To: design team
Subject: kick-off, folding agricultural spraying quadcopter drone

Growers and spray contractors want to treat wet, steep or small plots where a tractor can't go. They buy through farm dealers, carry the machine in a pickup and work alone or in pairs. We need a folding spraying quadcopter for them, mid-priced, at 2,000 a year.

What it must do:
- Carry 20 litres of spray and hover for ten minutes with the tank full, on one battery.
- Reach at least twice its full take-off weight in thrust, for gusts and hard stops.
- Weigh no more than 30 kg with the battery in and the tank empty, so that two people can lift it.
- Fold, with propellers and spray gear on, to within 1000 x 700 x 800 mm high. One person opens it by hand, without tools, in under two minutes.
- Spray at least 8 litres a minute. Standing open, its nozzles stay 100 mm off the ground.
- Fill from either side of the machine.
- Show the pilot the view ahead and sense obstacles there.
- Withstand crop chemicals, sun and hosing down: IP65.
- Let a contractor change a damaged motor at the field edge with hand tools.

It must take the plug-in pack that our dealers already stock: 14 cells, 51.8 V, 22 Ah, 6.3 kg. Its body is 120 x 250 x 155 mm high, and 123 x 257.6 mm over its guide runners. It plugs downward on to a blade socket rated at 400 A.

We are a sprayer maker, used to plastic parts and hand assembly. There is money for tooling where 2,000 a year pays it back. We have no composite lay-up shop and no metal welders, so don't plan on either.

**Design reasoning**

**What ten minutes on one pack demands**

The pack holds 22 Ah x 51.8 V = 1,140 Wh. My mass estimate is 6.3 kg battery, 7.2 kg for four drives, 9.2 kg frame, 2.1 kg tank and 2.5 kg equipment: 27.3 kg dry and 47.3 kg full. Each rotor then lifts 11.8 kgf in hover.

Hover power falls as the rotor grows. With 36-inch propellers I expect 5,780 W, or 112 A. Using 85 % of the pack, that gives 970 / 5,780 = 0.168 h, just over ten minutes. Thirty-inch propellers would fold shorter, but need about 5,780 x 36/30 = 6,900 W and last 8.4 minutes. So 36 inches it is. The rotors stand 1,710 mm apart diagonally, which leaves at least 265 mm between neighbouring discs.

**Folding four long arms beside one tank**

Each arm reaches about 617 mm from its hinge, while the front and rear hinges are only 455 mm apart. Arms folded at one level would collide. I therefore set the front hinges 84 mm higher than the rear ones and tilt all the hinge axes 5°. The front arms fold back and upward along the outsides of the body's side rails, and the rear arms fold forward and downward. The rails slope 12° to join the two levels. Folded collars snap into cradles on the rails.

The tank sits between the rails. Slung beneath them, a tank about 400 mm tall with 200 mm under it would put the folded rotors at 200 + 400 + 30 + 240 = 870 mm, over the limit. Between the rails, the folded machine is about 880 x 600 x 710 mm. The tank's middle is 36 mm ahead of the rotors' middle, so the trim changes little as it empties.

**Keeping lift out of the latches**

I estimate a peak thrust of 27 kgf (265 N) a rotor. Less the weight of drive and arm, 244 N acts 550 mm from the hinge: 134 N m. If the arms folded downward on level hinges, a latch 57 mm from the hinge would carry 134 / 0.057 = 2.4 kN. With a nearly upright hinge, the pin takes this moment as a couple and the latch only stops the arm swinging.

The arm root turns on two bronze bushes, 45.2 mm apart at mid-length, so each pulls 134 / 0.0452 = 2.96 kN on the pin. The fork holds the pin 10.3 mm further out, with 0.69 of that force, so the 8 mm pin bends to about 2,960 x 0.69 x 10.3 / 49.5 = 425 MPa, which calls for hardened, ground 420 stainless steel.

The latch is a toggle: a 70 mm lever and a 52 mm link, pressed past dead centre. TPU pads in the fork are squeezed as it closes and take up the play. A springy hook locks the lever. A threaded collar would be simpler, but needs several turns on each arm and can be left half done.

**Arms and body**

The arm tubes are bought woven carbon, 40 mm outside and 37 inside, so we need no lay-up. At the root's mouth the peak stress is 244 N x 445 mm / 1,683 mm³ = 65 MPa. Aluminium of the same size would serve, but weighs 274 g against 160 g, nearly half a kilogram over four arms. Each tube is bonded and riveted in a root die-cast in aluminium. From hover to peak thrust the root's load grows from 94 to 244 N, and the stress in its corner between sleeve and flange to an estimated 83 to 114 MPa. Damp PA6-GF30 breaks at about 110 MPa; the cast alloy yields at about 160. Cast roots weigh 4 x 82 cm³ x 1.35 g/cm³ = 0.44 kg more than moulded ones, and as hover power grows with mass to the power of 1.5, that costs 1.4 % of the hover time. They are electrocoated after boring, with the holes for bushes and pins masked, and the rivets are set wet in the tube's glue, so that the carbon doesn't corrode them. The bushes are pressed in with sealant and the latch pins greased, because wet bronze and stainless steel would corrode the bare holes.

The two end frames are ribbed tubs in PA6-GF30. Each has both arm forks and both rail plugs moulded in. Bolted plates and posts would need less tooling, but many more pieces, and would give the electronics no tub. The front frame has a second full-height wall as a cross beam. Its 3 mm aluminium module deck closes the top as a flange.

The rails are 60 x 30 x 4 mm aluminium box, sawn and drilled. Peak lift stresses them to about 244 N x 537 mm / 7,300 mm³ = 18 MPa at the tank bolts. Their size comes from what runs inside: 10 mm bolt sleeves with two 5.5 mm leads and a signal cable beside them.

The landing gear is two bent 20 x 1.5 mm aluminium tubes and a crossbar, held by moulded sockets and tees. No metal is welded.

**Drives without gears**

An outer-rotor motor of 80 rpm/V turns each propeller directly. It gives 60 / (2π x 80) = 0.119 N m/A, so 95 A yields 11 N m at peak. Hover needs about 4.5 N m at 2,700 rpm, which is also the motor's continuous rating.

Two sealed 6902 bearings sit in the die-cast motor base. Thrust passes from the shaft's end screw through the bearings to a shoulder at the top of the bore. The speed controller lies in the same casting, whose ribs help to shed its heat. Neighbouring rotors turn opposite ways, so that their torques cancel.

At 3,900 rpm a 125 g blade, with its centre of mass taken 0.197 m out, pulls 0.125 x 0.197 x 408² = about 4.1 kN. A 10 mm pivot held in the yoke alone would bend to about 300 MPa. I add a strap across the top, so that both ends are held, and the stress falls to about 165 MPa.

**Liquid, from either side**

The tank is rotationally moulded HDPE, 3 mm thick. This makes a closed, deeply waisted shape without a core, on a tool that suits the volume. Two mouths of 162 x 82 mm lean outward, one to each side. Four M5 bolts reach moulded-in inserts through the rails.

Two bought 5 L/min pumps each feed two nozzles, on a spray bar under each rear rotor. The hoses follow the arms. Open, the nozzles hang about 120 mm above the ground.

**Power and leads**

The battery drops into a bay in the rear frame, with 0.5 to 0.7 mm a side over its runners, and its floating contacts meet the socket. Each rail carries a power pair and a signal cable to the front board. Arm leads pass round the hinge pin, over a roller, and through the tube. Their way is longest with the arm folded, so opening it never pulls them.

Boards are coated and plugs sealed, and the tubs drain. The covers only shed spray.

**Building and mending it**

Rails are bonded and screwed to the frames first, then come seats, cradles, landing gear, boards and pumps. Arms arrive complete but for their latch levers and are hung on their pins. Leads, deck and shells follow, then tank, covers and battery. A motor comes off with four M3 screws and one plug; its lead draws out through the clamp.

**Check against the brief**

- 20 litres: to be tested. The last two litres or so stand in the filler necks, so there is almost no air space.
- Ten minutes: to be tested. The estimate is 0.168 h with 15 % of the charge left, less than 1 % over the target.
- Twice the take-off weight: to be tested. The estimated peak thrust gives 4 x 27 / 47.3 = 2.3, but scaling hover up to 3,900 rpm gives only (3,900 / 2,700)² = 2.1. That speed takes 3,900 / 80 = 48.8 V of the nominal 51.8 V, so the pack's sag has to be worked in before release.
- 30 kg: not shown. The estimated 27.3 kg is only 9 % under, so all pieces have to be weighed.
- Folded size: met, about 880 x 600 x 710 mm.
- Opening by hand: met without tools; the two minutes are to be timed.
- 8 L/min: the pumps are rated at 10 together; to be tested through hoses and nozzles.
- Nozzles 100 mm up: met, about 120 mm.
- Filling from either side: met, by a 162 x 82 mm mouth on each.
- View and obstacles ahead: met by a camera and a radar in the nose. Nothing measures height over the crop; for steep plots a downward radar must be added.
- IP65: to be tested. It rests on each sealed unit, since the tubs under the covers have drain holes.
- Crop chemicals and sun: not shown. Samples must be soaked and weathered, the polycarbonate lamp caps first.
- Motor change: met with hexagon keys; moving the propeller over takes two M6 and four M4 screws more.
- Battery: not shown. The moulded bay's tolerance may use up the 0.5 mm a side, so first mouldings need gauging. Four motors at peak draw 380 A, close to the socket's 400 A, so the 120 A controllers must be limited to 95 A each.
- Mid price and 2,000 a year: not costed.

The weak spots that stay open: the motors hover at their full continuous rating, so heat on a hot day must be proved, or a larger motor fitted. Four rotors can't survive the loss of one, so the flight controller has to hold every flight inside a fence set off from people, and stop the other motors when one fails. Neither is in the model yet; how far off has to be worked out from height and speed, and will leave some field edges unsprayed, which the buyer must be asked about. The arm root's corner between sleeve and flange is its most stressed place, an estimated 32 to 44 MPa in hover, and needs a fatigue test. The moulded forks take 2 kN at each end of the pin at peak; their strength and creep have yet to be calculated. The model gives the cast roots only half a degree of draft, and cells in their cheeks 3.4 mm wide and up to 29 mm deep. That is too fine for a lasting die, and a die-caster's draft and cores have to be worked out before it is cut. Folded, the nozzles hang only about 15 mm above the floor, and need a guard or a shorter drop rod.

How far off the fence stands isn't settled yet, and I release no machine for flight until it is.

design.py (build123d, millimetres) builds the pieces and their assembly, and ends with product, the parts list, where each made piece names the folder of its shop programs. Its other words: bodies: what moves as one, the first standing still; joins: how the copies of a body hold; joints: a tree, each at 0 in the pose drawn; stops: copies that meet at the end of a range; loops: pins that close a linkage; cables: drawn only; order: each copy with the way it comes from, and how far; show: about six seconds of the product at work; bends: pressed aside as the other moves; limbs: a latch, tab or flap that bends as part of its piece; carries: the load of its use; yearly: how many are made in a year; spec: the ratings, loads, sizes and flows of such a product; drives: what moves each axis; tools: tool points with their payload; balances: it walks, flies, swims or balances. Part 1 of 4:

FILE: design.py
"""Folding four-rotor spraying drone with a 20 litre tank, folded for transport. The nose is at -x."""
import math
from collections import namedtuple

from build123d import *


# ---------------------------------------------------------------- sizes
DRAFT, FINE_DRAFT, LEAD_IN = 1, 0.6, 0.5
COVER_WALL, FRAME_WALL = 2.5, 3.4
PITCH = {3: 0.5, 4: 0.7, 5: 0.8, 6: 1, 47.8: 2.309}
PILOT = {2.9: 2.3, 3.5: 2.8}  # pilot holes of the thread-forming screws
CLEAR = {2.9: 3.2, 3: 3.4, 3.5: 3.9, 4: 4.5, 5: 5.1, 6: 6.2}

# Truss: two end frames on two sloping rails
MIDDLE = (21.5, 0, 465)  # the four corners are alike about this point
HINGE_X, HINGE_Y, HINGE_RISE, HINGE_TILT = 227.5, 203, 42, 5
BODY_Y = 165
RAIL_W, RAIL_H, RAIL_WALL, RAIL_SLOPE = 30, 60, 4, 12
RAIL_TAP = (RAIL_WALL + 3, RAIL_WALL + 1.5)  # drilled and tapped depth
RAIL_Y, RAIL_ENDS, RAIL_MITRE = BODY_Y - RAIL_W / 2, (-168.2, 185), RAIL_SLOPE + HINGE_TILT
FRAME_PLAN = {"front": [(62, BODY_Y), (-55, BODY_Y), (-85, 135)], "rear": [(46, BODY_Y), (-52, BODY_Y), (-90, 122)]}
FRAME_FLOOR, FRONT_RIM, REAR_RIM_Z = {"front": -44, "rear": -36}, 34, 458
PLUG_L, PLUG_PLAY, PLUG_CELLS, PLUG_SCREW_Z, TRUNK_Y, TRUNK_HOLE, RAIL_SCREW_HOLE = 46, 0.25, (10.5, 33), 13, RAIL_Y, 13, CLEAR[4]  # the plugs are bonded and screwed in the rails
BAY_L, BAY_W, BAY_BACK, BAY_RIB = 125, 259, -26, 7.5
BEAM_X, BEAM_T, BEAM_WEBS = 32, 4.4, (-78, -39, 0, 39, 78)  # a second wall from fork to fork, webbed to the first, makes the front frame's cross beam
FORK_RIBS = {"front": ((BEAM_X, BEAM_T), (42.5, 5.2)), "rear": ((29.5, 4.4),)}  # place and thickness; they take the fork's upper plate down to the floor
FLOOR_RIBS, SIDE_RIB_Y, DECK_PILLARS, PILLAR_D = (-35, 5), 101, [(BEAM_X, 39), (BEAM_X, 101), (-78.5, 39), (-78.5, 90)], (10.5, 6.4)  # in the front frame; the pillars are hollow
WINDOW_X, WINDOW_D = 7, 20  # cable way from the frame into the fork
DRAIN_D, WEEP_D = 5, 4  # every cell between the ribs has one at its low end, on both sides
DRAINS = {"front": [(-77, 20), (-77, 64), (-77, 107), (-43, 106.5), *((x + 4.5, 55) for x in FLOOR_RIBS), (37.5, 20), (37.5, 58), (37.5, 89)], "rear": [(-34, 20), (-34, 128), (95, 15), (95, 80)]}
SPRUE_DRAIN, SPRUE_STUB = DRAINS["front"][-3], 10  # the front frame's sprue stands on this drain, and is drilled away with it
WEEPS = {"front": [(-74.5, 135), (37, 128), (48, 130), (48, 152)], "rear": []}
LEG_WEEPS = {"front": [(-1.5, 108.5)], "rear": [(24.5, 158), (39, 146)]}  # these go on through the flange of the leg's socket
LANE_Y, LANE_EXIT, STRAP_Y, STRAP_W = 108, (80, 22, 11), 55, 25  # the pumps' leads run between the ribs under the battery, and leave by a hole in the floor
LANE_ARCH = (9, 11, 8)  # their way under the bay's wall, which stays whole above it
FAIRING, FAIRING_Z = {"front": -72, "rear": -54}, {"front": (-11, 24), "rear": (-6, 20)}  # the shoulder from the fork back to the body

# Arm hinge and toggle latch; plan points are (along the open arm, toward the latch)
FOLD, ARM_RISE = 132.5, 3.5
FORK_HALF, FORK_GAP, FORK_WALL, FORK_BOSS = 33.6, 28.7, (33, 37), 37
FORK_TIP = [(33, -15), (41.8, 4), (42.55, 33), (42.55, 37)]
PIN_D, PIN_L, PIN_HEAD, PIN_PLAY = 8, 2 * FORK_BOSS, (14, 4), 0.04
PIN_SOCKET, PIN_PILOT = (5.05, 2.5), (5.1, 3)  # takes a 5 mm hexagon key (ISO 2936), which holds the pin while its screw is turned; the pilot leaves room for the broach's chips
PIN_TIP, PIN_THREAD, PIN_SCREW = 0.1 - PIN_L, (4, 9.5, 7.4), (6, 12, 1.5)  # thread, drilled and tapped depth: the pin is solid where the arm bends it; its screw's length and head
PIN_RELIEF = (7.5, 2)  # run-out for the grinding wheel
SPACER_D, SPACER_T, SPACER_PLAY = 22, 0.9, 0.1
CHEEK_IN, CHEEK_OUT, STOP_AT, FLANGE_T = 18.6, 27.6, 42, 4.2
CHEEK_CELLS, CHEEK_CELL_T, CHEEK_WEB, CHEEK_EYE = ((-15, -1.5), (1.5, 14.5), (17.5, 28), (31, STOP_AT + 1.2)), 3.4, 3.2, 20  # a box, cored from both edges down to a web and the eye round the bush
ROOT_AT, TUBE_OFFSET, SLEEVE_D, SLEEVE_L, ROOT_LUG = 45, 8, 48, 60, 7.2
SLEEVE_BLEND, BLEND_SHIFT = (1.4, 1.9), 3.5  # between sleeve and flange, at each cheek; they run out toward the sides
CHEEK_PLAN = [(45, -18.5), (45, 31), (-3, 29), (-15, 18), (-19, TUBE_OFFSET), (-18, -7), (-12.5, -15), (-4, -18.5)]
LEVER_PIVOT, ROOT_PIN, LEVER_ARM, LINK_L = (35, 45), (53, 47), 70, 52
LEVER_SWING, DEAD_CENTRE = 124.6, FOLD + 0.15  # the lever's farthest turn from folded; the arm's, as the lever passes dead centre
LUG_GAP, LUG_TOP, LEVER_HEEL, LEVER_NECK, LEVER_WALL, STUD_ROOM = 20.5, 25.5, 20.1, 8.2, 3.4, 3.8
LEVER_BACK = [(-8, 9), (13, 13.6), (72, 17), (80, 21.5), (96, 27), (116, 38)]
LEVER_LOW, KNEE_END = -7.5, 77
LEAD_ROOM = 21  # radius about the hinge pin that the folded lever leaves free for the arm's leads
HOOK_X, HOOK_T, HOOK_ROOT, HOOK_FORK, HOOK_TIP, BARB, BARB_Y, HOOK_SWING = 79.4, 1.6, 15.3, 2.5, -14.5, 1.4, -10.2, 4  # the safety hook under the lever's trigger, forked round the stud
HOOK_BLEND, TRIGGER_STOP = 0.9, [(105, 27), (106, 16), (109, 16.7), (109, 29.5)]  # a post under the grip stops the trigger at 5 degrees and takes the rest of the squeeze
KEEPER, KEEPER_TOP, LIP_T = (95, 107, 13), LEVER_PIVOT[1] + LEVER_LOW, 2.5  # from, to and half height
LIP_END = LEVER_PIVOT[0] + HOOK_X - 0.2
PAD_X, PAD_Y, PAD_W, PAD_H, PAD_SQUEEZE = 38.4, 25.5, (17, 13.6), 4.2, 1.1  # dovetailed in the fork's tips
HINGE_BUSH, BUSH_GRIP = (12, PIN_D, 10), 0.05
PIN_ROLLER = (25, PIN_D + 0.3, 2 * (CHEEK_OUT - HINGE_BUSH[2] - SPACER_PLAY))  # keeps both bushes in their cheeks, and the leads off the pin
LATCH_PIN_D, LATCH_PIN_PLAY, LONG_PIN, SHORT_PIN, PIN_FLAT, PIN_FLAT_W, STUD_AF = 8, 0.05, 23, 16, 3, 8, 6
TUBE_SEAT, RIVET_D, RIVET_X, LOCATOR_X = 40.15, 4, (16, 44), 35  # bored seat and blind rivets in the root; locating screws in the motor's clamp
TUBE_D, TUBE_BORE, TUBE_FROM, MOTOR_AT, TUBE_PAST = 40, 37, 1, 505, 55
COLLAR_AT, COLLAR_D, COLLAR_W, CRADLE_W, CRADLE_GRIP = 150, 49, 22, 20, 0.3
CRADLE_SCREWS = (-52, -78)

# Drive; heights from the tube's axis
CLAMP_L, CLAMP_D, CLAMP_TOP, CLAMP_FOOT, CLAMP_SLIT = 84, 47, 23, -36.5, 2
CLAMP_EAR, CLAMP_SCREW_Z, CLAMP_SCREWS, CLAMP_WINDOWS, CLAMP_WINDOW = 7, -27.5, (-30, 0, 30), (-22, 22), (30, 8)
CLAMP_FLANGE, CLAMP_SOLE = (31, 3.5), (18, 3.5)  # half width and thickness
SOLE_X, CLAMP_WINDOW_FLOOR, CLINCH = (-30, 12), 12, (7.9, 5.4, 2, 0.9)  # the M4 clinch nuts: body, shank and their heights
LEAD_HOLE_X, LEAD_HOLE_D, BUSH_BORE, BUSH_FLANGE = -12, 24, 21, 28
DRIVE_PLUG, PLUG_NOSE = (19, 11), 17  # on the arm's leads; it passes the bush, the tube and the frame's window
PLATE_T, CONTROLLER_H, CONTROLLER_WELL = 1.5, 12, 8
BASE_X, BASE_W, BASE_LOW, BASE_TOP, HUMP_TOP = (-84, 46), 62, CLAMP_TOP + PLATE_T, 43, 55
HUMP_END, HUMP_BOSS = -56, (-54, 26)
PHASE_SLOT, PHASE_PLUG, PHASE_FLOAT = (-38, 9.5, 26), (8, 24), 0.4  # the stator's plug reaches through the base into the controller
BASE_SCREWS = [(x, y) for x in (-35, 35) for y in (-26.5, 26.5)]
PLATE_SCREWS = [(-78, -25), (-78, 25)]
MOTOR_D, RING_Z, CAP_RIM, CAP_TOP, VENTS = 104, (47, 76), 80, 90, 16
VENT_Z, VENT_CUTTER, VENT_AT = 77, 18, 55
SPIGOT_D, SPIGOT_END = MOTOR_D - 4.03, 72.6  # centres the magnet ring
STATOR_D, STATOR_Z, STATOR_BORE, SLOTS, POLES, WINDING_HEAD, PHASE_END = 96, (52, 72), 36, 36, 40, 3.5, BASE_LOW + 5
SHAFT_D, SHAFT_HEAD, BEARING_D, BEARING_W, BEARING_Z, TOWER_TOP = 15, (20, 3), 28, 7, (44, 68), 77.5  # 6902 bearings
END_THREAD = (6, 18, 14)  # in the shaft and the blades' sleeves: thread, drilled and tapped depth
CLIP_GROOVE, CLIP_T = (29.4, 1.3), 1.2  # DIN 472 for a 28 mm bore
HUB_SCREWS = [(x, y) for x in (-11, 11) for y in (-11, 11)]
BLADE_PIVOT, YOKE_T, WASHER_T, BLADE_ROOT, STRAP_T = 35, 7, 1.6, (38, 10), 4
WASHER = {4: (9, 4.3, 0.8)}  # ISO 7089
BLADE_BORE, BLADE_WASHER, WAVE_GAP = 10, (20, 10.5, 2), 0.7  # the wave washer is 0.25 thick and 1.4 high when free
BLADE_STACK = BLADE_ROOT[1] + 2 * BLADE_WASHER[2] + WAVE_GAP
SLEEVE_HEAD, SLEEVE_SUNK, SLEEVE_PLAY, STRAP_RECESS = (13, 1.5), 1.6, 0.1, 2
BLADE_ROWS = [(10, 24, 0, 8.5, 0), (42, 34, 20, 9.5, -3), (85, 64, 23, 9, -11), (128, 78, 20, 8, -12), (195, 70, 15.5, 6.5, -9),
              (275, 57, 12, 5.5, -6.5), (350, 41, 10, 4, -5), (396, 27, 9, 2.8, -4), (418, 17, 8, 2, -4)]  # span, chord, pitch, thickness, droop
BLADE_SWING = (119.5, 146)  # how far past straight the outer and the inner blade can be turned
BLADE_FOLD = {"front": (3.2, -3.2), "rear": (0, -6.5)}  # how the outer and the inner blade point inboard when stowed
LAMP_D, LAMP_END = 46, 67

# Spray bars; from the clamp's foot
BAR_X, BAR_LEAN, ROD_D, ROD_SOCKET = -9, 3.7, 20, (26.5, 45)
BAR_SCREWS = [(x, y) for x in (-15, 15) for y in (-14, 14)]
BAR_T, NOZZLE_X, NOZZLE_Z, NOZZLE_SEAT, NOZZLE_SHANK = 14, (179, -123), -179, (20, 28), 14
BAR_OUTLINE = [(9, -60), (-9, -60), (-12, -134), (-22, -144), (-117, -180), (-117, -195), (-14, -166), (16, -166), (173, -194), (173, -180), (24, -144), (12, -134)]
NOZZLE_COLLET, HOSE_INSERTED = (11.5, 5), 18  # the push-fit inlet's release ring stands out of the bar; its teeth and O-ring lie in the shank
TEE_Z, TEE_SCREWS, HOSE_D, HOSE_CLIP_Z = -143, [(-5, -153), (5, -153)], 8, -106
HOSE_OFF, HOSE_TURN, HOSE_TIES = (TUBE_D + HOSE_D) / 2, 25, (240, 370)  # under the tube, and turned outboard

# Landing gear: each loop is flat, in a plane that leans in and narrows to the tail
LEG_D, LEG_WALL, LEG_LEAN, LEG_TOE, LEG_Y, SKID_Z = 20, 1.5, 7.8, 1.5, 198.5, 14
LOOP = [(-203, 437, 0), (-203, 380, 40), (-392, 119, 40), (-360, 0, 40), (-258, 0, 40), (-141, 69, 40), (143, 69, 40), (256, 0, 40), (403, 0, 50), (242, 357, 0)]  # corners and bend radii
LEG_HOLE, SOCKET_D, SOCKET_PLAY, SOCKET_L, SOCKET_T = {"front": 24, "rear": 42}, 27, 0.3, {"front": 54, "rear": 66}, 4
SOCKET_PLAN = {"front": [(-42, 164), (32, 164), (32, 136), (16, 104), (-28, 104), (-42, 136)], "rear": [(-26, 164), (45, 164), (45, 110), (-12, 110), (-26, 136)]}
SOCKET_SCREWS = {"front": [(-35, 150), (25, 150), (-20, 112), (8, 112)], "rear": [(-18, 150), (37, 155.5), (-4, 118), (37, 118)]}
LEG_SEAT = LEG_D + 0.25  # cored small and drilled straight
SOCKET_EAR, SOCKET_SLIT, EAR_SCREWS = (26, 5), 3, [(-20, -20), (-20, -40)]  # the front sockets are drawn shut
FOOT_X, FOOT_L, FOOT_EAR, FOOT_SCREW = 300, 42, 6, 18
TEE_FROM_END, TEE_L, TEE_SCREW, CROSSBAR_GAP = 190, 62, 24, 14

# Tank and lids
TANK_WALL, TANK_ROUND, TANK_X, TANK_Y, TANK_TOP = 3, 9, (-125, 135), 158, 630
BROW, VALLEY, NECK_BLEND, BELLY_BLEND, NECK_EDGE, WAIST, TICKS = (-163, 62, 599), 619, 3, 3, 4.5, (-9.5, 48.5, 151), (-38, ((582, TANK_Y), (558, TANK_Y), (385, 130.6)))
SEAT_H, SEAT_W, SEAT_X, SEAT_SCREWS = 19, 26, (-155, 130), (-100, 100)
TANK_BOLTS, TANK_BOLT_Y, TANK_INSERT, INSERT_FLANGE = (-75, 75), RAIL_Y - 5.5, (8, 12), (12, 0.7)  # from under the rails into inserts that are moulded into the tank
BOLT_SLEEVE, BOLT_SLOT, BOLT_WASHER = (10, 9, RAIL_H), (9.5, 7), (15, 5.3, 2)  # sleeves part the bolts from the leads in the rails; they and the seats' slots take up 1% of scatter in the tank
OUTLET_X, OUTLET_D, OUTLET_Z, OUTLET_REACH, OUTLET_PORT = -50, 50, 222, 40, 8
OUTLET_THREAD, STRAINER_D, GASKET_T, GASKET_FITTED = (47.8, 12), 20, 2, 1.6  # G 1 1/2 and its length
SUMP_Z, SUMP_HOLE = OUTLET_Z + 14, 25  # the boss is spin-welded under the sump
LID_AT, LID_TILT = (-5, 88.5, 669), 11
NECK, MOUTH, RING, LID = (196, 116, 28), (162, 82, 16), (208, 134, 34), (212, 138, 36)  # length, width, corner radius
RING_LOW, RING_T, LID_LOW, LID_TOP = -8, 3, 6.3, 18
RING_SCREWS = [(x, y) for x in (-86, 86) for y in (-26, 26)] + [(0, -46), (0, 46)]  # inside both seals
SEAL_GROOVE, SEAL_GROOVE_W = (202, 128, 31), 5
SEAL, SEAL_W, SEAL_T = (202.4, 128.4, 31.2), 5.2, 5  # a little wider than its groove, which grips it
NECK_GASKET, NECK_GASKET_W, NECK_GASKET_T, NECK_GAP = (188, 109, 24.5), 4, 3, 2
LID_HINGE, CATCH_PIVOT, CATCH_W, WIRE_D = (110.5, 9), (-110.5, 12), 38, 3
GROOVE, GROOVE_Y, GROOVE_DEPTH, VENT_X, VENT_D, VENT_L = (160, 37, 8), 24, 6, -6, 28, 8
VALVE_X, VALVE_D, VALVE_HOLE, VALVE_PITCH = VENT_X + 23.5, 12, 2.5, 3.7  # lets air in as the tank empties, and out as it warms
LID_LEDGES, LID_DIMPLE = ((-26, -6, 4), (-10, 26, 7)), -94  # on the inboard edge: from, to and height
LID_RIB, LID_RIB_Y, LID_RIB_LOW = (140, 2), 31, -10  # they keep the long sides on the seal

# Covers, in the product's frame
CANOPY_ROWS = [(-400, 565, (116, 552), (166.5, 553)), (-120, 624, (60, 617), (167.5, 556))]  # x, ridge, crease, edge
NOSE_SEAM, NOSE_PLAN = 519, [(-393, 0), (-366, 103), (-304, 168)]
CANOPY_HEM = [(-420, NOSE_SEAM), (-303, NOSE_SEAM), (-274, 536), (-160, 545.6), (-154, 531), (-134, 529), (-133, 549), (-100, 549)]
CANOPY_NOTCH, NOTCH_HEM = [(-167, 64), (-116, 162)], CANOPY_HEM[-1][1]  # it clears the tank's brow, so that the canopy lifts straight off; its skirt drips into the cross beam's cells
POST_AT, POST_D, POST_TOP = (-200, 144), 40, 612
CANOPY_SCREWS = [(-361, 96), (-301, 158)]
TONGUE_AT, TONGUE_W, TONGUE_T, TONGUE_HOLE, TONGUE_DRAFT = CANOPY_SCREWS[1], 11, 3, 4, 3  # the canopy's rear screws clamp a tongue of the front frame on each side, so that the nose can't rock
NOSE_FLOOR, RECESS = ((-335, 438), (-245, 455)), (-341, 68, 489)
CAMERA_Z, CAMERA_SCREW_Y, RADAR_LEAD_X, NOSE_DRAIN_X = 459, 20, -302, -330
RADAR_AT, RADAR_TILT, RADAR_SCREWS = (-345, 0, 394), 9, [(y, z) for y in (-33, 33) for z in (-33, 31)]
BRACKET_BACK, BRACKET_Y, BRACKET_SCREWS = -258, 41, [(-318, 24), (-294, 24)]
TAIL_SEAM, TAIL_PLAN = 440, [(401, 0), (376, 105), (323, 168)]
REAR_HEM = [(180, REAR_RIM_Z + 0.2), (300, REAR_RIM_Z + 0.2), (320, TAIL_SEAM), (430, TAIL_SEAM)]
REAR_SCREWS = [(371, 98), (320, 158)]
COVER_SCREW, COVER_SEAT, COVER_RECESS = (33.5, 137.6), 41.5, (218, 147)  # at the cover's front corners: in the rear frame, and the recess round it
WELL_FLOOR = 36  # of the notch for the battery's plug, in the rear frame
TAIL_FLOOR = ((282, 385), (350, 386))

# Electrics and pumps, in the end frames
BOARD_T, BOARD_R, BOARD = 3, 3, {"front": (80, 190), "rear": (50, 210)}
BOARD_AT = {"front": (-15, 0, -31.4), "rear": (-58, 0, -20.4)}
BOARD_HOLE = 3.7  # for M3, with room for the scatter of the moulded bosses
BOARD_HOLES = {"front": [(x, y) for x in (-34, 34) for y in (-89, 89)], "rear": [(x, y) for x in (-19, 19) for y in (-99, 99)]}
PLUG_POSTS, POST_L, DECK_T = [(0, -36), (0, 36)], 45, 3
MODULES = {"Flight controller": ((78, 52, 22), (-4, 0)), "Positioning unit": ((62, 40, 18), (-8, 54)), "Receiver": ((52, 36, 14), (-8, -54))}
TERMINALS = {"front": {"trunk": (18, 62), "motor": (-12, 84), "sensor": (-32, 14), "module": (31, 32), "controller": (31, 10)},
             "rear": {"trunk": (-6, 54), "motor": (-6, 74), "pump": (18, 76), "meter": (18, 46)}}  # on both sides, but for the meter
TERMINAL_H, LEAD_SOCKET, LEAD_PLUG_H, LEAD_POLE, POLE_HOLE = 10, (30, 14, 12), 14, 8.5, 5.2  # height of a signal plug; the keyed power plugs, and their poles from the middle
FOOT_SLOT, FOOT_Y = (14, 4), 13  # in the rear board, for each pole of the battery's socket
SOCKET_BODY, SOCKET_BOSS, BLADES, SOCKET_GASKET = (20, 56), (44, 18, 15), (4, 9, 14), ((30, 56, 8), 4, 4)  # the battery's socket, three blades a pole; its gasket's outline, width and thickness
ARM_LEADS = {"minus": (4.5, 4.5, -1), "signal": (3, 0, 0), "plus": (4.5, -4.5, 1)}  # diameter, place along the hinge, and pole
TRUNK_LEADS = {"minus": (5.5, (0, 2.9), -1), "signal": (3, (4.4, 0), 0), "plus": (5.5, (0, -2.9), 1)}  # diameter, place in the rail, and pole
TRUNK_SHIFT = 4  # outboard, past the sleeves of the tank's bolts
ANTENNA_AT = (11, 144)
BATTERY, RUNNERS, BATTERY_NOSE = (120, 250, 155), (123, 257.6), 40
SOCKET_FLOAT, SOCKET_LEAD = 2, 3  # the bay locates the pack, whose contacts float so far to meet the socket; the lead-in on both
CONTACT_NECK, CONTACT_HEAD = (7, 8), (18, 12)
PUMP_PLATE_X, PUMP_PLATE_Z, PUMP_PLATE, PUMP_PLATE_T = 106, -43, (40, 170, 100), 2
PUMP_PLATE_SCREWS, PUMP_Y, PUMP_DROP, PUMP_SCREWS, METER_SCREWS = [(82, y) for y in (-74, -37.5, 37.5, 74)], 44, 54, (-30, 30), (-14, 14)

# ---------------------------------------------------------------- places
ENDS, SIDES = ("front", "rear"), (-1, 1)
END = {"front": Pos(MIDDLE) * Pos(-HINGE_X, 0, HINGE_RISE) * Rot(0, -HINGE_TILT, 0),
       "rear": Pos(MIDDLE) * Pos(HINGE_X, 0, -HINGE_RISE) * Rot(0, -HINGE_TILT, 0) * Rot(0, 0, 180)}  # +x of each points to the tank
RAIL = Pos(MIDDLE) * Rot(0, RAIL_SLOPE, 0)
LIDS = {side: Pos(LID_AT[0], side * LID_AT[1], LID_AT[2]) * Rot(-side * LID_TILT, 0, 0) for side in SIDES}
OUTLET = Pos(OUTLET_X, 0, OUTLET_Z - GASKET_FITTED)
X, Y, Z = Vector(1, 0, 0), Vector(0, 1, 0), Vector(0, 0, 1)


def spot(place, *point):
    return (place * Pos(*point)).position


def way(place, direction):
    return spot(place, Vector(direction)) - place.position


def facing(point, direction, across=None):
    """A place at point whose z runs along direction."""
    return Location(Plane(Vector(point), x_dir=across, z_dir=Vector(direction)))


def pairs(points):
    """Each (x, y) and its twin across the middle plane."""
    return [(x, side * y) for x, y in points for side in SIDES]


def symmetric(half):
    return half + [(x, -y) for x, y in reversed(half) if y]


def hinge_in_frame(side):
    """In an end frame: x along the open arm, y toward its latch, z along the pin."""
    return Pos(0, side * HINGE_Y, 0) * Rot(180 * (side < 0), 0, 0) * Rot(0, 0, 135)


def tube_in_arm(hand):
    return Pos(ROOT_AT, TUBE_OFFSET, 0) * Rot(0, -hand * ARM_RISE, 0)


Corner = namedtuple("Corner", "name end side hinge arm tube motor cradle")


def corner(end, side):
    """side: -1 left, 1 right. The motor is clamped so that it stands plumb on the open arm."""
    turn = 1 if end == "front" else -1
    hinge = END[end] * hinge_in_frame(side * turn)
    arm = hinge * Rot(0, 0, -FOLD)
    up = way((hinge * tube_in_arm(side)).inverse(), Z)
    tube = arm * tube_in_arm(side)
    motor = tube * Pos(MOTOR_AT, 0, 0) * Rot(math.degrees(math.atan2(-up.Y, up.Z)), 0, 0)
    along = way(tube, X)
    across, upward = Vector(0, -side, 0), Vector(-along.Z, 0, along.X).normalized()
    cradle = facing(spot(tube, COLLAR_AT, 0, 0), across.cross(upward), across)
    return Corner(f"{end} {'left' if side < 0 else 'right'}", end, side, hinge, arm, tube, motor, cradle)


CORNERS = [corner(end, side) for end in ENDS for side in SIDES]
CRADLE_REACH = abs(CORNERS[0].cradle.position.Y) - BODY_Y


def loop_place(side):
    """x along the skid, y up the loop's plane."""
    along = Vector(1, -side * math.tan(math.radians(LEG_TOE)), 0).normalized()
    upward = Z * math.cos(math.radians(LEG_LEAN)) - Z.cross(along) * side * math.sin(math.radians(LEG_LEAN))
    return facing((0, side * LEG_Y, SKID_Z), along.cross(upward), along)


def leg_place(end, side, back=0):
    """On a loop's axis, so far from its end: z up the leg, y square to the loop's plane."""
    tip, bend = (Vector(*p[:2]) for p in (LOOP[:2] if end == "front" else LOOP[:-3:-1]))
    up = (tip - bend).normalized()
    return loop_place(side) * facing(tip - up * back, up, up.cross(Z))


def socket_place(end, side):
    """Where the leg's axis meets the underside of its frame."""
    floor = Plane(END[end]).offset(FRAME_FLOOR[end])
    leg = leg_place(end, side)
    return leg * Pos(0, 0, (floor.origin - leg.position).dot(floor.z_dir) / way(leg, Z).dot(floor.z_dir))


def tee_place(side):
    """z up the rear leg, x toward the other leg."""
    leg = leg_place("rear", side, TEE_FROM_END)
    up = way(leg, Z)
    return facing(leg.position, up, (up * up.Y - Y) * side)


CROSSBAR_AT = Vector(tee_place(1).position.X, 0, tee_place(1).position.Z)
CROSSBAR_L = 2 * round(tee_place(1).position.Y - CROSSBAR_GAP)
CROSSBAR_HOLE = tee_place(1).position.Y - TEE_SCREW


def latch(angle):
    """The toggle with the arm turned by angle from open: the root's pin, the lever's pin, and the lever's angle."""
    pivot, pin = Vector(LEVER_PIVOT), Vector(ROOT_PIN).rotate(Axis.Z, angle)
    span = pin - pivot
    lever = math.atan2(span.Y, span.X) + math.acos((LEVER_ARM**2 + span.length**2 - LINK_L**2) / (2 * LEVER_ARM * span.length))
    return pin, pivot + Vector(math.cos(lever), math.sin(lever)) * LEVER_ARM, math.degrees(lever)


# ---------------------------------------------------------------- features
CUT, KEEP = Mode.SUBTRACT, Mode.INTERSECT
Bore = namedtuple("Bore", "at along d depth thread reamed", defaults=(0, False))  # a drilled hole; thread: how deep it is tapped


def outline(points, radius=0):
    clockwise = sum(a[0] * b[1] - a[1] * b[0] for a, b in zip(points, [*points[1:], points[0]])) < 0
    with BuildSketch() as sketch:
        Polygon(*(points[::-1] if clockwise else points), align=None)
        if radius:
            fillet(sketch.vertices(), radius)
    return sketch.sketch


def panel(length, width, radius=0, at=((0, 0),)):
    with BuildSketch() as sketch, Locations(*at):
        if radius:
            RectangleRounded(length, width, radius)
        else:
            Rectangle(length, width)
    return sketch.sketch


def oblong(x0, x1, y0, y1, radius=0):
    return panel(abs(x1 - x0), abs(y1 - y0), radius, [((x0 + x1) / 2, (y0 + y1) / 2)])


def stadium(length, width, at=((0, 0),), angle=0):
    with BuildSketch() as sketch, Locations(*at):
        SlotOverall(length, width, rotation=angle)
    return sketch.sketch


def inset(size, by):
    """A rounded rectangle made smaller all round."""
    return panel(size[0] - 2 * by, size[1] - 2 * by, size[2] - by)


def draw(sketch, start, end, draft=DRAFT, on=Plane.XY, mode=Mode.ADD):
    """Extrudes a sketch from start to end along a plane's normal, narrowing by the draft."""
    solids = extrude(sketch.faces(), abs(end - start), taper=draft, mode=Mode.PRIVATE).solids()
    add([on.offset(start) * (s if end > start else s.mirror(Plane.XY)) for s in solids], mode=mode)


def draw_both(sketch, low, high, draft=DRAFT, on=Plane.XY, parting=0):
    """The same to both sides of a parting."""
    draw(sketch, parting, high, draft, on)
    draw(sketch, parting, low, draft, on)


def peg(d, start, end, at=((0, 0),), draft=0, on=Plane.XY, mode=Mode.ADD):
    """Round bosses or holes, d across at start."""
    length, toward = abs(end - start), on.z_dir * (1 if end > start else -1)
    bases = [Plane(on.from_local_coords((x, y, start)), z_dir=toward) for x, y in at]
    far = d / 2 - length * math.tan(math.radians(draft))
    add([Solid.make_cone(d / 2, far, length, b) if draft else Solid.make_cylinder(d / 2, length, b) for b in bases], mode=mode)


def lead_in(d, mouth, inward, at=((0, 0),), on=Plane.XY):
    """Chamfers the mouth of a bore that is d across there; inward is 1 or -1 along the plane's normal."""
    peg(d + 2 * LEAD_IN, mouth, mouth + 2 * inward * LEAD_IN, at, 45, on, CUT)


def flare(d, length):
    """How wide a cored bore of d has grown after a length, at the least draft."""
    return d + 2 * length * math.tan(math.radians(0.5))


def turned(profile, on=Plane.XZ, mode=Mode.ADD):
    """Revolves (radius, height) points about the plane's upright axis."""
    revolve((on * outline(profile)).faces(), Axis(on.origin, on.y_dir), mode=mode)


def trim(point, normal):
    """Cuts away what lies beyond a plane."""
    split(bisect_by=Plane(Vector(point), z_dir=Vector(normal)), keep=Keep.BOTTOM)


def facet(a, b, c, outward):
    normal = (Vector(b) - Vector(a)).cross(Vector(c) - Vector(a)).normalized()
    return Vector(a), normal if normal.dot(Vector(outward)) > 0 else -normal


def trim_facets(facets, wall=0):
    """Trims by each facet and its twin across the middle plane, a wall further in."""
    for point, normal in facets:
        point, normal = Vector(point), Vector(normal).normalized()
        for side in SIDES if abs(normal.Y) > 1e-6 else (1,):
            trim(*((v.X, side * v.Y, v.Z) for v in (point - normal * wall, normal)))


def beyond(hem, z):
    """All that lies between a side-view line and the height z."""
    with BuildPart() as block:
        draw(outline([*hem, (hem[-1][0], z), (hem[0][0], z)]), -300, 300, 0, Plane.XZ)
    return block.part


def drill(holes):
    for hole in holes:
        core = (hole.d - PITCH[hole.d] if hole.thread else hole.d) / 2
        thread = [(hole.d / 2, 0), (hole.d / 2, hole.thread), (core, hole.thread)] if hole.thread else [(core, 0)]
        thread = [(core + LEAD_IN, 0), (core, LEAD_IN)] if hole.reamed else thread
        turned([(0, 0), *thread, (core, hole.depth), (0, hole.depth + 0.6 * core)], Plane(facing(hole.at, hole.along) * Rot(90, 0, 0)), CUT)


def moved(holes, place):
    return [h._replace(at=spot(place, Vector(h.at)), along=way(place, h.along)) for h in holes]


# ---------------------------------------------------------------- truss
def fork_plan(side, points):
    return [tuple(spot(hinge_in_frame(side), *p))[:2] for p in points]


def fork_room(side):
    """The room between a fork's plates and lugs, with the cable window: one side core forms it."""
    outward = Plane((0, side * HINGE_Y, 0), x_dir=X, z_dir=(0, -side, 0))
    back, reach = HINGE_Y - BODY_Y + 1, 150
    flare = reach * math.tan(math.radians(FINE_DRAFT))
    (x0, y0), (x1, y1) = fork_plan(side, [(FORK_WALL[0] - back * math.sqrt(2), FORK_WALL[0]), (44, FORK_WALL[0])])
    with BuildPart() as room:
        draw(panel(200, 2 * (FORK_GAP + flare)), -reach, back + 5, FINE_DRAFT, outward)
        draw(outline([(43.5, y0), (x0, y0), (x1, y1), (x1 - 3, side * 340), (46, side * 340)]), -50, 50, 0, mode=KEEP)
        draw(oblong(-72, -38.5, -LUG_GAP - flare, LUG_GAP + flare), -reach, 22, FINE_DRAFT, outward)
        peg(WINDOW_D, back - 2, back + 4.5, [(WINDOW_X, 0)], on=outward)
    return room.part


def pad_plan():
    (root, face), x = PAD_W, STOP_AT + PAD_SQUEEZE
    return [(PAD_X, PAD_Y - root / 2), (x, PAD_Y - face / 2), (x, PAD_Y + face / 2), (PAD_X, PAD_Y + root / 2)]


def make_stop_pad():
    """The open arm squeezes it, which takes the play out of the latch and holds the lever past dead centre."""
    with BuildPart() as pad:
        draw(outline([(x - PAD_X, y - PAD_Y) for x, y in pad_plan()]), 0, -PAD_H)
    return pad.part


def fairing(end, side):
    """A hollow shoulder, open below."""
    tip, (low, high), wall, (bend, _) = FAIRING[end], FAIRING_Z[end], FRAME_WALL, FRAME_PLAN[end][1]
    past = bend - tip  # how far it reaches round the frame's corner
    inner = [(tip + wall, BODY_Y - past + wall + 2.5), (tip + wall + 2.5, BODY_Y - past + wall + 2.5), (bend, BODY_Y)] if past > wall else [(tip + wall, BODY_Y)]
    with BuildPart() as shoulder:
        draw_both(outline([(x, side * y) for x, y in ((-17, BODY_Y - 2), (-33, 180), (tip + 14, 180), (tip, 168), (tip, BODY_Y - past - 2.5), (bend + 0.5, BODY_Y - 2))]), low, high)
        trim((0, side * 180, high - 8), (0, side, 1))
        with BuildPart(mode=CUT):
            draw(outline([(x, side * y) for x, y in ((-23, BODY_Y), (-34.5, 180 - wall), (tip + 15.5, 180 - wall), (tip + wall, 166.5), *inner)]), low - 1, high - wall, FINE_DRAFT)
            trim((0, side * (180 - 1.4 * wall), high - 8), (0, side, 1))
    return shoulder.part


def rail_axis(end, past):
    """In an end frame: the rails' middle line so far past its face, and that line's direction."""
    rail, x = END[end].inverse() * RAIL, FRAME_PLAN[end][0][0] + past
    along = way(rail, X) / way(rail, X).X
    return rail.position + along * (x - rail.position.X), along.normalized()


def rail_screws(end):
    """On the rails' inner faces, in the rails' frame: (along, up)."""
    points = [spot(RAIL.inverse() * END[end], rail_axis(end, x)[0] + Z * z) for x, z in zip(PLUG_CELLS, (PLUG_SCREW_Z, -PLUG_SCREW_Z))]
    return [(p.X, p.Z) for p in points]


SHELL_SCREWS = {"front": pairs([(-67.5, 50), (-67.5, 115)]), "rear": pairs([(-54.5, 52), (-54.5, 118)])}


def board_holes(end):
    return BOARD_HOLES[end] + (PLUG_POSTS if end == "rear" else [])


def frame_holes(end):
    holes, (mouth, along) = [], rail_axis(end, PLUG_L + 2.5)
    for side in SIDES:
        holes += [Bore(mouth + Y * side * TRUNK_Y, -along, TRUNK_HOLE, PLUG_L + 10 + FRAME_PLAN[end][0][0] - FORK_RIBS[end][0][0])]  # for the trunk leads
        holes += moved([Bore((0, 0, FORK_BOSS), -Z, PIN_D, PIN_L + 3, reamed=True),
                        Bore((*LEVER_PIVOT, LUG_TOP), -Z, CLEAR[5], 2 * LUG_TOP + 1)], hinge_in_frame(side))
        holes += moved([Bore((x, side * (BODY_Y - RAIL_W + RAIL_WALL), z), Y * side, RAIL_SCREW_HOLE, RAIL_W - 2) for x, z in rail_screws(end)], END[end].inverse() * RAIL)
    if end == "front":
        holes += [Bore((*SPRUE_DRAIN, FRAME_FLOOR[end] - SPRUE_STUB), Z, DRAIN_D, SPRUE_STUB + FRAME_WALL + 1)]
    return holes


def lane_arches():
    """Steel that rises through the rear frame's floor forms them."""
    (length, width, high), floor = LANE_ARCH, FRAME_FLOOR["rear"]
    with BuildPart() as arches:
        draw(panel(length, width, 1, pairs([(BAY_BACK - 2, LANE_Y)])), floor, floor + FRAME_WALL + high, 2)
    return arches.part


SEAM_IN_FRAME = Plane(END["front"].inverse() * Pos(0, 0, NOSE_SEAM))
TONGUE_EYE = SEAM_IN_FRAME.from_local_coords((*TONGUE_AT, -TONGUE_T / 2))


def tongue_blocks(drop):
    """The tongues' plan, from the front frame's parting up to so far under the nose's seam."""
    tip, top = FAIRING["front"], SEAM_IN_FRAME.offset(-drop)
    with BuildPart() as blocks:
        draw(stadium(2 * (tip - TONGUE_EYE.X) + TONGUE_W, TONGUE_W, pairs([(tip, TONGUE_EYE.Y)])), 0, FAIRING_Z["front"][1], TONGUE_DRAFT)
        trim((tip + FRAME_WALL / 2, 0, 0), X)
        trim(top.origin, top.z_dir)
    return blocks.part


def tongue_room():
    """Steel that rises from the parting forms the tongues' undersides, and a drafted heel on each shoulder."""
    with BuildPart() as room:
        add(tongue_blocks(TONGUE_T))
        trim((FAIRING["front"], 0, 0), X.rotate(Axis.Y, -TONGUE_DRAFT))
    return room.part

def end_frame(end, blank):
    """A ribbed tub with both arm forks and both rail plugs, moulded in one."""
    (face, _), (bend, _), (tip, tip_y) = FRAME_PLAN[end]
    floor, top, wall = FRAME_FLOOR[end], FRONT_RIM if end == "front" else 46, FRAME_WALL
    deck, rail = floor + wall, Plane(END[end].inverse() * RAIL)
    inside = [(face - wall, BODY_Y - wall), (bend + wall / 2, BODY_Y - wall), (tip + wall, tip_y - wall / 2)]
    board_x, _, board_z = BOARD_AT[end]
    posts = [(board_x + x, y) for x, y in board_holes(end)]
    with BuildPart() as frame:
        draw_both(outline(symmetric(FRAME_PLAN[end])), floor, top, FINE_DRAFT)
        draw(outline(symmetric(inside), 3), top + 0.5, deck, FINE_DRAFT, mode=CUT)
        if end == "front":
            draw(panel(BEAM_X - tip - 1.5, 3.2, at=pairs([((BEAM_X + tip + 1.5) / 2, SIDE_RIB_Y)])), deck - 0.5, -14, FINE_DRAFT)
            draw(panel(BEAM_T, 2 * BODY_Y - 3.4, at=[(BEAM_X, 0)]), deck - 0.5, top, 0.5)
            draw(panel(face - BEAM_X - 1.5, 3.4, at=[((face + BEAM_X - 1.5) / 2, y) for y in BEAM_WEBS]), deck - 0.5, top - 0.2, 0.5)
            draw(panel(3.2, 62, at=pairs([(-48, 132)])), deck - 0.5, -15, FINE_DRAFT)
            draw(panel(70, 3.2, at=pairs([(-48, 130)])), deck - 0.5, -16, FINE_DRAFT)
            draw(panel(3.8, 62, at=pairs([(-6.5, 132)])), deck - 0.5, top - 4, 0.5)
            for x, thick in FORK_RIBS[end][1:]:
                draw(panel(thick, 47, at=pairs([(x, 139.8)])), deck - 0.5, top - 0.1, 0.5)
            draw(panel(29, 3.4, at=pairs([(46, 118)])), deck - 0.5, top - 4, 0.5)
            draw(panel(18, 3.6, at=pairs([(51.5, 141)])), deck - 0.5, top - 0.2, 0.5)
            draw(panel(2.6, 2 * SIDE_RIB_Y, at=[(x, 0) for x in FLOOR_RIBS]), deck - 0.5, deck + 6)
            peg(4.5, deck - 0.5, board_z, pairs([(x, 14) for x in FLOOR_RIBS]), DRAFT)  # rests under the board's sockets
            peg(PILLAR_D[0], deck - 0.5, top, pairs(DECK_PILLARS), 0.5)
            peg(PILLAR_D[1], floor, top - 11, pairs(DECK_PILLARS), 0.5, mode=CUT)
            peg(4, top, top - 8, pairs(DECK_PILLARS), mode=CUT)
        else:  # the battery's bay
            bay_end, wide = BAY_BACK + BAY_L, BAY_W / 2 + 2.5
            draw(oblong(BAY_BACK - wall, bay_end + wall, -BAY_W / 2 - wall, BAY_W / 2 + wall), 0, floor, FINE_DRAFT)
            draw(oblong(BAY_BACK - 1, face - 1, -wide - wall - 0.6, wide + wall + 0.6), deck - 0.5, 0, FINE_DRAFT)
            draw(oblong(BAY_BACK - wall - 0.8, BAY_BACK + 0.4, -BODY_Y + 2, BODY_Y - 2), deck - 0.5, 30, FINE_DRAFT)
            draw(panel(13, 40, at=pairs([(BAY_BACK - 0.5, 139)])), 31, -12, 3, mode=CUT)  # way for the leads
            draw(oblong(BAY_BACK + 0.6, bay_end, -BAY_W / 2, BAY_W / 2), 0, deck, FINE_DRAFT, mode=CUT)
            draw(oblong(BAY_BACK + 0.6, face - wall - 0.6, -wide, wide), 0, deck, FINE_DRAFT, mode=CUT)
            draw(oblong(face - 9, face + 3, -wide - 1.5, wide + 1.5), top + 1, 0, FINE_DRAFT, mode=CUT)
            draw(panel(BAY_L + 1, 2.6, at=pairs([(BAY_BACK + BAY_L / 2, 35), (BAY_BACK + BAY_L / 2, 100)])), deck - 0.5, deck + BAY_RIB)
            for x, thick in FORK_RIBS[end]:
                draw(panel(thick, 29, at=pairs([(x, 148.7)])), deck - 0.5, 38, 0.5)
            draw(panel(33, 3.6, at=pairs([(29, wide + 1.8)])), 0, 33, 0.5)
            draw(panel(4, STRAP_W + 3, at=pairs([(BAY_BACK + 8, STRAP_Y), (bay_end - 8, STRAP_Y)])), deck + 1, floor - 1, mode=CUT)  # slots for the straps
            add(lane_arches(), mode=CUT)
            draw(stadium(*LANE_EXIT[1:], pairs([(LANE_EXIT[0], LANE_Y)])), deck + 0.1, floor - 0.1, mode=CUT)
            peg(9.6, deck - 0.5, COVER_SEAT, pairs([COVER_SCREW]), 0.5)
            peg(5.6, floor, COVER_SEAT - 16, pairs([COVER_SCREW]), 0.5, mode=CUT)
            peg(PILOT[2.9], COVER_SEAT, COVER_SEAT - 13, pairs([COVER_SCREW]), mode=CUT)
            peg(9, floor + 0.5, PUMP_PLATE_Z, PUMP_PLATE_SCREWS, DRAFT)
            peg(PILOT[3.5], PUMP_PLATE_Z, deck + 1, PUMP_PLATE_SCREWS, mode=CUT)
            level = END[end].inverse()
            trim(spot(level, 0, 0, REAR_RIM_Z), way(level, Z))
        peg(8.5, deck - 0.5, board_z, posts, DRAFT)
        peg(4, board_z, deck, posts, mode=CUT)
        peg(7.5, deck - 0.5, floor + 13, SHELL_SCREWS[end], DRAFT)
        peg(PILOT[3.5], floor, floor + 11, SHELL_SCREWS[end], mode=CUT)
        peg(CLEAR[4], floor, deck + 1, pairs(SOCKET_SCREWS[end]), mode=CUT)
        peg(DRAIN_D, floor, deck + 1, [at for at in pairs(DRAINS[end]) if at != SPRUE_DRAIN], mode=CUT)
        peg(WEEP_D, floor, deck + 1, pairs(WEEPS[end] + LEG_WEEPS[end]), mode=CUT)
        for side in SIDES:
            with BuildPart():  # the plug in the rail
                y, half = side * RAIL_Y, RAIL_W / 2 - RAIL_WALL - PLUG_PLAY
                draw_both(oblong(face - 2, face + PLUG_L, y - half, y + half, 1), -60, 60, 0.5)
                for up in SIDES:
                    draw(panel(19.8, 13.2, 1.2, [(face + x, side * TRUNK_Y) for x in PLUG_CELLS]), up * 60, 0, 0.5, mode=CUT)
                    trim(rail.offset(up * (RAIL_H / 2 - RAIL_WALL - PLUG_PLAY)).origin, rail.z_dir * up)
                    trim(rail_axis(end, PLUG_L)[0] + Z * up * (RAIL_H / 2 - RAIL_WALL), X + Z * up)  # lead-in
            root_y = side * (BODY_Y - 2)
            heel = FORK_WALL[1] - (HINGE_Y - BODY_Y + 2) * math.sqrt(2)
            draw_both(outline([(44, root_y), *fork_plan(side, FORK_TIP + [(heel, FORK_WALL[1])])]), -FORK_HALF, FORK_HALF)
            add(fairing(end, side))
            (a, b), r = LEVER_PIVOT, 7.5
            draw_both(outline(fork_plan(side, [(a - 11, 35), (a + 7, 35), (a + 7, b + 3), (a + 3, b + r), (a - 4, b + r), (a - r, b + 3)]), 1.5), -LUG_TOP, LUG_TOP)
            for up in SIDES:
                draw(outline(fork_plan(side, [(-28, 1), (30, -6), (36, 7), (36, 32), (-4, 32)]), 2), up * (FORK_HALF + 0.1), up * (FORK_HALF - 1), mode=CUT)
                draw(outline(fork_plan(side, pad_plan())), up * FORK_HALF, up * FORK_GAP, mode=CUT)
                for rib in ([(1, 6), (3, 5), (16, 27), (14, 28)], [(-5, 2), (-4, 4), (-19, 15), (-20, 13)]):
                    draw(outline(fork_plan(side, rib)), up * (FORK_HALF - 1.5), up * FORK_HALF)
                peg(17, up * (FORK_HALF - 1.5), up * FORK_BOSS, [(0, side * HINGE_Y)], 5)
                peg(PIN_D - 0.6, up * FORK_BOSS, up * (FORK_GAP - 1), [(0, side * HINGE_Y)], DRAFT, mode=CUT)
            add(fork_room(side), mode=CUT)
        if end == "front":
            with BuildPart():  # the tongues between canopy and nose shell
                add(tongue_blocks(0))
                add(tongue_room(), mode=CUT)
                peg(TONGUE_HOLE, TONGUE_EYE.Z + TONGUE_T, TONGUE_EYE.Z - TONGUE_T, pairs([(TONGUE_EYE.X, TONGUE_EYE.Y)]), DRAFT, mode=CUT)
        if not blank:
            drill(frame_holes(end))
    return frame.part


def make_front_frame(blank=False):
    return end_frame("front", blank)


def make_rear_frame(blank=False):
    return end_frame("rear", blank)


def rail_holes(side):
    """In a rail's own frame: for the plugs, the cradles, the tank and its seat."""
    own = (RAIL * Pos(0, side * RAIL_Y, 0)).inverse()
    plugs = [point for end in ENDS for point in rail_screws(end)]
    holes = [Bore((x, -side * RAIL_W / 2, z), Y * side, CLEAR[4], RAIL_WALL + 1) for x, z in plugs] + [Bore((x, side * RAIL_W / 2, z), Y * -side, 4, *RAIL_TAP) for x, z in plugs]
    for c in CORNERS:
        if c.side == side:
            holes += moved([Bore((CRADLE_REACH, y, 0), X, 4, *RAIL_TAP) for y in CRADLE_SCREWS], own * c.cradle)
    holes += [Bore((sum(SEAT_X) / 2 + x, side * (TANK_BOLT_Y - RAIL_Y), up * RAIL_H / 2), Z * -up, BOLT_SLEEVE[0] + 0.1, RAIL_WALL + 1) for x in TANK_BOLTS for up in SIDES]
    return holes + [Bore((sum(SEAT_X) / 2 + x, -side * 7, RAIL_H / 2), -Z, 4, *RAIL_TAP) for x in SEAT_SCREWS]


def rail(side):
    mitre = math.radians(RAIL_MITRE)
    with BuildPart() as bar:
        draw(panel(RAIL_W, RAIL_H), RAIL_ENDS[0] - 20, RAIL_ENDS[1] + 20, 0, Plane.YZ)
        draw(panel(RAIL_W - 2 * RAIL_WALL, RAIL_H - 2 * RAIL_WALL), RAIL_ENDS[0] - 20, RAIL_ENDS[1] + 20, 0, Plane.YZ, CUT)
        for out, x in zip(SIDES, RAIL_ENDS):
            trim((x, 0, 0), Vector(math.cos(mitre), 0, math.sin(mitre)) * out)
        drill(rail_holes(side))
    return bar.part


def make_left_rail():
    return rail(-1)


def make_right_rail():
    return rail(1)


def make_tank_seat():
    """A channel on the rail that carries the tank; its upstand guides the tank's waist in, and the tank's bolts pass through it."""
    half, bosses, posts = (SEAT_X[1] - SEAT_X[0]) / 2, [(x, -7) for x in SEAT_SCREWS], [(x, TANK_BOLT_Y - RAIL_Y) for x in TANK_BOLTS]
    with BuildPart() as seat:
        draw(panel(2 * half, SEAT_W), 0, SEAT_H)
        draw(panel(2 * half - 5, SEAT_W - 5), 0, SEAT_H - 2.5, mode=CUT)
        draw(panel(40, 3, 1, [(0, 6.2)]), SEAT_H - 0.5, SEAT_H + 8)
        peg(11, SEAT_H - 1, 0, bosses, FINE_DRAFT)
        peg(8, SEAT_H, 3, bosses, FINE_DRAFT, mode=CUT)
        peg(CLEAR[4], 0, 4, bosses, mode=CUT)
        draw(stadium(BOLT_SLOT[0] + 4.6, BOLT_SLOT[1] + 5, posts, 90), SEAT_H - 1, 0, FINE_DRAFT)
        draw(stadium(*BOLT_SLOT, posts, 90), SEAT_H, 0, FINE_DRAFT, mode=CUT)
    return seat.part


CRADLE_FOOT = 6
CRADLE_HOLES = [Bore((CRADLE_REACH - CRADLE_FOOT, y, 0), X, CLEAR[4], CRADLE_FOOT + 1) for y in CRADLE_SCREWS]


def make_cradle(blank=False):
    """Takes the folded arm's collar; x points to the rail."""
    r, back, foot = COLLAR_D / 2 - CRADLE_GRIP, CRADLE_REACH, CRADLE_REACH - CRADLE_FOOT
    with BuildPart() as cradle:
        draw_both(outline([(-14, 26), (-13, 29.8), (20, 39), (back, 20), (back, -90), (foot, -90), (foot, -44), (22, -30.6), (-13, -28.8), (-14, -26), (-6, -r + 0.7), (-6, r - 0.7)]), -CRADLE_W / 2, CRADLE_W / 2)
        for out in SIDES:
            peg(2 * r, 0, out * (CRADLE_W / 2 + 1), draft=-3, mode=CUT)
            with BuildPart(mode=CUT):  # pockets between the ribs
                draw(outline([(-8, 26.9), (-8, 28.7), (19.5, 36), (back - 3.5, 18), (back - 3.5, -42), (foot + 0.5, -41), (23, -27.8), (2, -26.8)]), out * (CRADLE_W / 2 + 0.1), out * 1.5)
                peg(2 * r + 6, 0, out * (CRADLE_W / 2 + 1), draft=DRAFT, mode=CUT)
                for angle in (-38, -8, 24, 56):
                    draw(oblong(20, 80, -1.4, 1.4), 0, out * (CRADLE_W / 2 + 1), on=Plane.XY.rotated((0, 0, angle)), mode=CUT)
        if not blank:
            drill(CRADLE_HOLES)
    return cradle.part


# ---------------------------------------------------------------- arms and latches
def rivet_way(hand):
    """From the tube's axis to the root's inboard side, square to the motor's axis: the rivets clock the tube."""
    c = next(c for c in CORNERS if c.side == hand)
    across = way(c.tube.inverse() * c.motor, Y)
    return across * -math.copysign(1, across.Y)


def rivet_holes(hand):
    return [Bore(X * x + rivet_way(hand) * SLEEVE_D / 2, -rivet_way(hand), RIVET_D + 0.1, 7) for x in RIVET_X]


def root_holes(hand):
    return moved([Bore((0, 0, CHEEK_OUT), -Z, HINGE_BUSH[0], 2 * CHEEK_OUT + 3, reamed=True),
                  Bore((*ROOT_PIN, LONG_PIN / 2 + 0.3), -Z, LATCH_PIN_D, LONG_PIN + 3, reamed=True)], tube_in_arm(hand).inverse()) + rivet_holes(hand)


CORED_SEAT = TUBE_D - 1


def root_bore():
    """The tube's seat as it is cored, the way for its leads, and the room under the keeper's lip: one side core forms them."""
    with BuildPart() as bore:
        peg(CORED_SEAT, TUBE_FROM, SLEEVE_L, draft=-0.5, on=Plane.YZ)
        peg(TUBE_BORE + 1, TUBE_FROM + 1, -5, draft=DRAFT, on=Plane.YZ)
        peg(TUBE_D - 1, SLEEVE_L - 1.5, SLEEVE_L, draft=-45, on=Plane.YZ)
        peg(TUBE_D + 2, SLEEVE_L, SLEEVE_L + 60, draft=-0.5, on=Plane.YZ)
        draw(oblong(8, KEEPER_TOP - LIP_T - TUBE_OFFSET, -18, 18), SLEEVE_L, SLEEVE_L + 60, -FINE_DRAFT, Plane.YZ)
    return bore.part


def eye_core(hand, up):
    """A side core leaves each bush's hole small, to be drilled and reamed."""
    x, y, z = spot(tube_in_arm(hand).inverse(), 0, 0, up * (CHEEK_IN + CHEEK_OUT) / 2)
    with BuildPart() as core:
        peg(HINGE_BUSH[0] - 1.4, z - up * 5.5, z + up * 45, [(x, y)], -0.5)
    return core.part


def arm_root(hand, blank):
    """Built about the tube's axis, which stands ARM_RISE off the plane of the hinge."""
    arm = tube_in_arm(hand).inverse()
    plan, side = Plane(arm), Plane(arm * Pos(0, TUBE_OFFSET, 0) * Rot(90, 0, 0))
    (a, b), back, (near, far, half), top = ROOT_PIN, STOP_AT + FLANGE_T, KEEPER, TUBE_OFFSET - KEEPER_TOP
    with BuildPart() as root:
        draw_both(oblong(STOP_AT, back, -FORK_HALF, FORK_HALF), -27, 27, 0.5, side)
        draw(panel(1.4, 14, at=[(STOP_AT + FLANGE_T / 2, z) for z in (-20, 20)]), -27, -24.5, on=side, mode=CUT)
        for up in SIDES:
            with BuildPart():  # cheek
                draw_both(oblong(-22, STOP_AT + 2, up * CHEEK_IN, up * CHEEK_OUT), -30, 30, 0.5, side)
                draw(outline(CHEEK_PLAN, 1), -40, 40, 0, plan, KEEP)
            with BuildPart(mode=CUT):
                for x0, x1 in CHEEK_CELLS:
                    for out in SIDES:
                        draw(panel(x1 - x0, CHEEK_CELL_T, 0.8, [((x0 + x1) / 2, up * (CHEEK_IN + CHEEK_OUT) / 2)]), 28 * out, TUBE_OFFSET + out * CHEEK_WEB / 2, FINE_DRAFT, side)
                peg(CHEEK_EYE, -40, 40, on=plan, mode=CUT)
            with BuildPart():  # lug of the latch pin
                draw(oblong(40, 80, up * ROOT_LUG, up * (LONG_PIN / 2 + 0.4)), 0, -50, 0.5, side)
                draw(outline([(44.4, 10), (76, 10), (74, 28), (a + 6.5, b + 4.5), (a + 1, b + 7.5), (a - 4.5, b + 6.4), (a - 8, b + 1)], 2), -40, 40, 0, plan, KEEP)
        with BuildPart():  # the keeper: the lever stops on it past dead centre, and hooks under its lip
            draw(outline(symmetric([(near, half), (far, half), (LIP_END, LEVER_NECK)])), top, -12, -DRAFT, side)
            draw(panel(4.5, 10, at=pairs([(near + 4.5, 6)])), top, -11, on=side, mode=CUT)
        peg(SLEEVE_D, -1.4, SLEEVE_L, on=Plane.YZ)
        for up in SIDES:  # blends the sleeve into the flange, where the cheeks pull on it
            blend, size = SLEEVE_BLEND[up == hand], SLEEVE_D - 2 * BLEND_SHIFT
            peg(size + 2 * blend, back - 0.4, back + 2.5 * blend, [(TUBE_OFFSET, up * BLEND_SHIFT)], 32, Plane(arm * Plane.YZ.location))
        add([root_bore(), *(eye_core(hand, up) for up in SIDES)], mode=CUT)
        if not blank:
            peg(TUBE_SEAT, TUBE_FROM, SLEEVE_L, on=Plane.YZ, mode=CUT)
            drill(root_holes(hand))
    return root.part


def make_rivet():
    """As set, through sleeve and tube."""
    r, grip = RIVET_D / 2 + 0.05, (SLEEVE_D - TUBE_BORE) / 2 + 0.2
    with BuildPart() as rivet:
        turned([(1, 1.3), (2.5, 1.1), (4, 0.4), (4, 0), (r, 0), (r, -grip), (2.7, -grip), (2.7, -grip - 1.5), (r, -grip - 3), (0, -grip - 3), (0, -2), (1, -2)])
    return rivet.part


def make_left_root(blank=False):
    return arm_root(-1, blank)


def make_right_root(blank=False):
    return arm_root(1, blank)


def make_hinge_pin():
    r, (head, high), (neck, wide) = (PIN_D - PIN_PLAY) / 2, PIN_HEAD, PIN_RELIEF
    with BuildPart() as pin:
        turned([(0, high), (head / 2 - 1, high), (head / 2, high - 1), (head / 2, 0), (neck / 2, 0), (neck / 2, -wide), (r, -wide), (r, PIN_TIP + 0.5), (r - 0.5, PIN_TIP), (0, PIN_TIP)])
        drill([Bore((0, 0, PIN_TIP), Z, *PIN_THREAD), Bore((0, 0, high), -Z, *PIN_PILOT)])
        with BuildSketch(Plane.XY.offset(high)):
            RegularPolygon(PIN_SOCKET[0] / 2, 6, major_radius=False)
        extrude(amount=-PIN_SOCKET[1], mode=CUT)
    return pin.part


def make_hinge_spacer():
    with BuildPart() as spacer:
        peg(SPACER_D, 0, SPACER_T)
        peg(PIN_D + 0.3, 0, SPACER_T, mode=CUT)
    return spacer.part


LEVER_HOLES = [Bore((0, 0, LEVER_HEEL), -Z, 5.2, 2 * LEVER_HEEL + 1), Bore((LEVER_ARM, 0, LEVER_NECK), -Z, LATCH_PIN_D, 2 * LEVER_NECK + 3, reamed=True),
               Bore((LEVER_ARM + 3, 20, 0), -Y, 7, 8)]
HOOK = [(HOOK_X, HOOK_ROOT), (HOOK_X, BARB_Y), (HOOK_X - BARB, BARB_Y), (HOOK_X - BARB, BARB_Y - 0.8), (HOOK_X + 0.6, HOOK_TIP), (HOOK_X + HOOK_T, HOOK_TIP)]
TRIGGER = [(HOOK_X + HOOK_T, 4.5), (110, 11.5), (109.3, 14.5), (HOOK_X + HOOK_T, 7.7), (HOOK_X + HOOK_T, HOOK_ROOT + 0.7)]  # squeezed toward the grip, it swings the hook off the keeper
LEVER_EDGE = [(-8.5, -3), (-4, LEVER_LOW), (KNEE_END - 3.5, LEVER_LOW), (KNEE_END, -4), (KNEE_END, HOOK_ROOT), *HOOK, *TRIGGER, (98.5, 23), *TRIGGER_STOP, (116, 33.9)]


def lever_flanks(heel, neck):
    return outline(symmetric([(-12, heel), (26, heel), (60, neck), (120, neck)]))


def lever_room():
    """The inside of the channel: one side core forms it."""
    with BuildPart() as room:
        draw(lever_flanks(LEVER_HEEL - LEVER_WALL + 0.4, STUD_ROOM + 0.5), 45, -20, 0.5, Plane.XZ)
        draw(outline([(-11, -45), (HOOK_X + 6, -45), (HOOK_X + 5.5, HOOK_FORK), (KNEE_END + 0.3, HOOK_FORK), (KNEE_END + 0.1, HOOK_ROOT - 1.2)] + [(x, y - LEVER_WALL) for x, y in LEVER_BACK[2:0:-1]] + [(-10, 5.4)]), -30, 30, 0, mode=KEEP)
    return room.part


def make_lever(blank=False):
    """A channel with a curved thumb grip and a springy safety hook: its pivot at the origin, its back toward +y."""
    with BuildSketch() as plan:
        add(outline(LEVER_EDGE + LEVER_BACK[::-1]))
        fillet([v for v in plan.vertices() if any(math.dist((v.X, v.Y), corner) < 0.01 for corner in (HOOK[0], *TRIGGER[-2:]))], HOOK_BLEND)
        with Locations(-Vector(LEVER_PIVOT).rotate(Axis.Z, -latch(-FOLD)[2])):
            Circle(LEAD_ROOM, mode=CUT)
    with BuildPart() as lever:
        draw_both(plan.sketch, -LEVER_HEEL, LEVER_HEEL, FINE_DRAFT)
        draw(lever_flanks(LEVER_HEEL, LEVER_NECK), 20, -45, 0, Plane.XZ, KEEP)
        add(lever_room(), mode=CUT)
        if not blank:
            drill(LEVER_HOLES)
    return lever.part
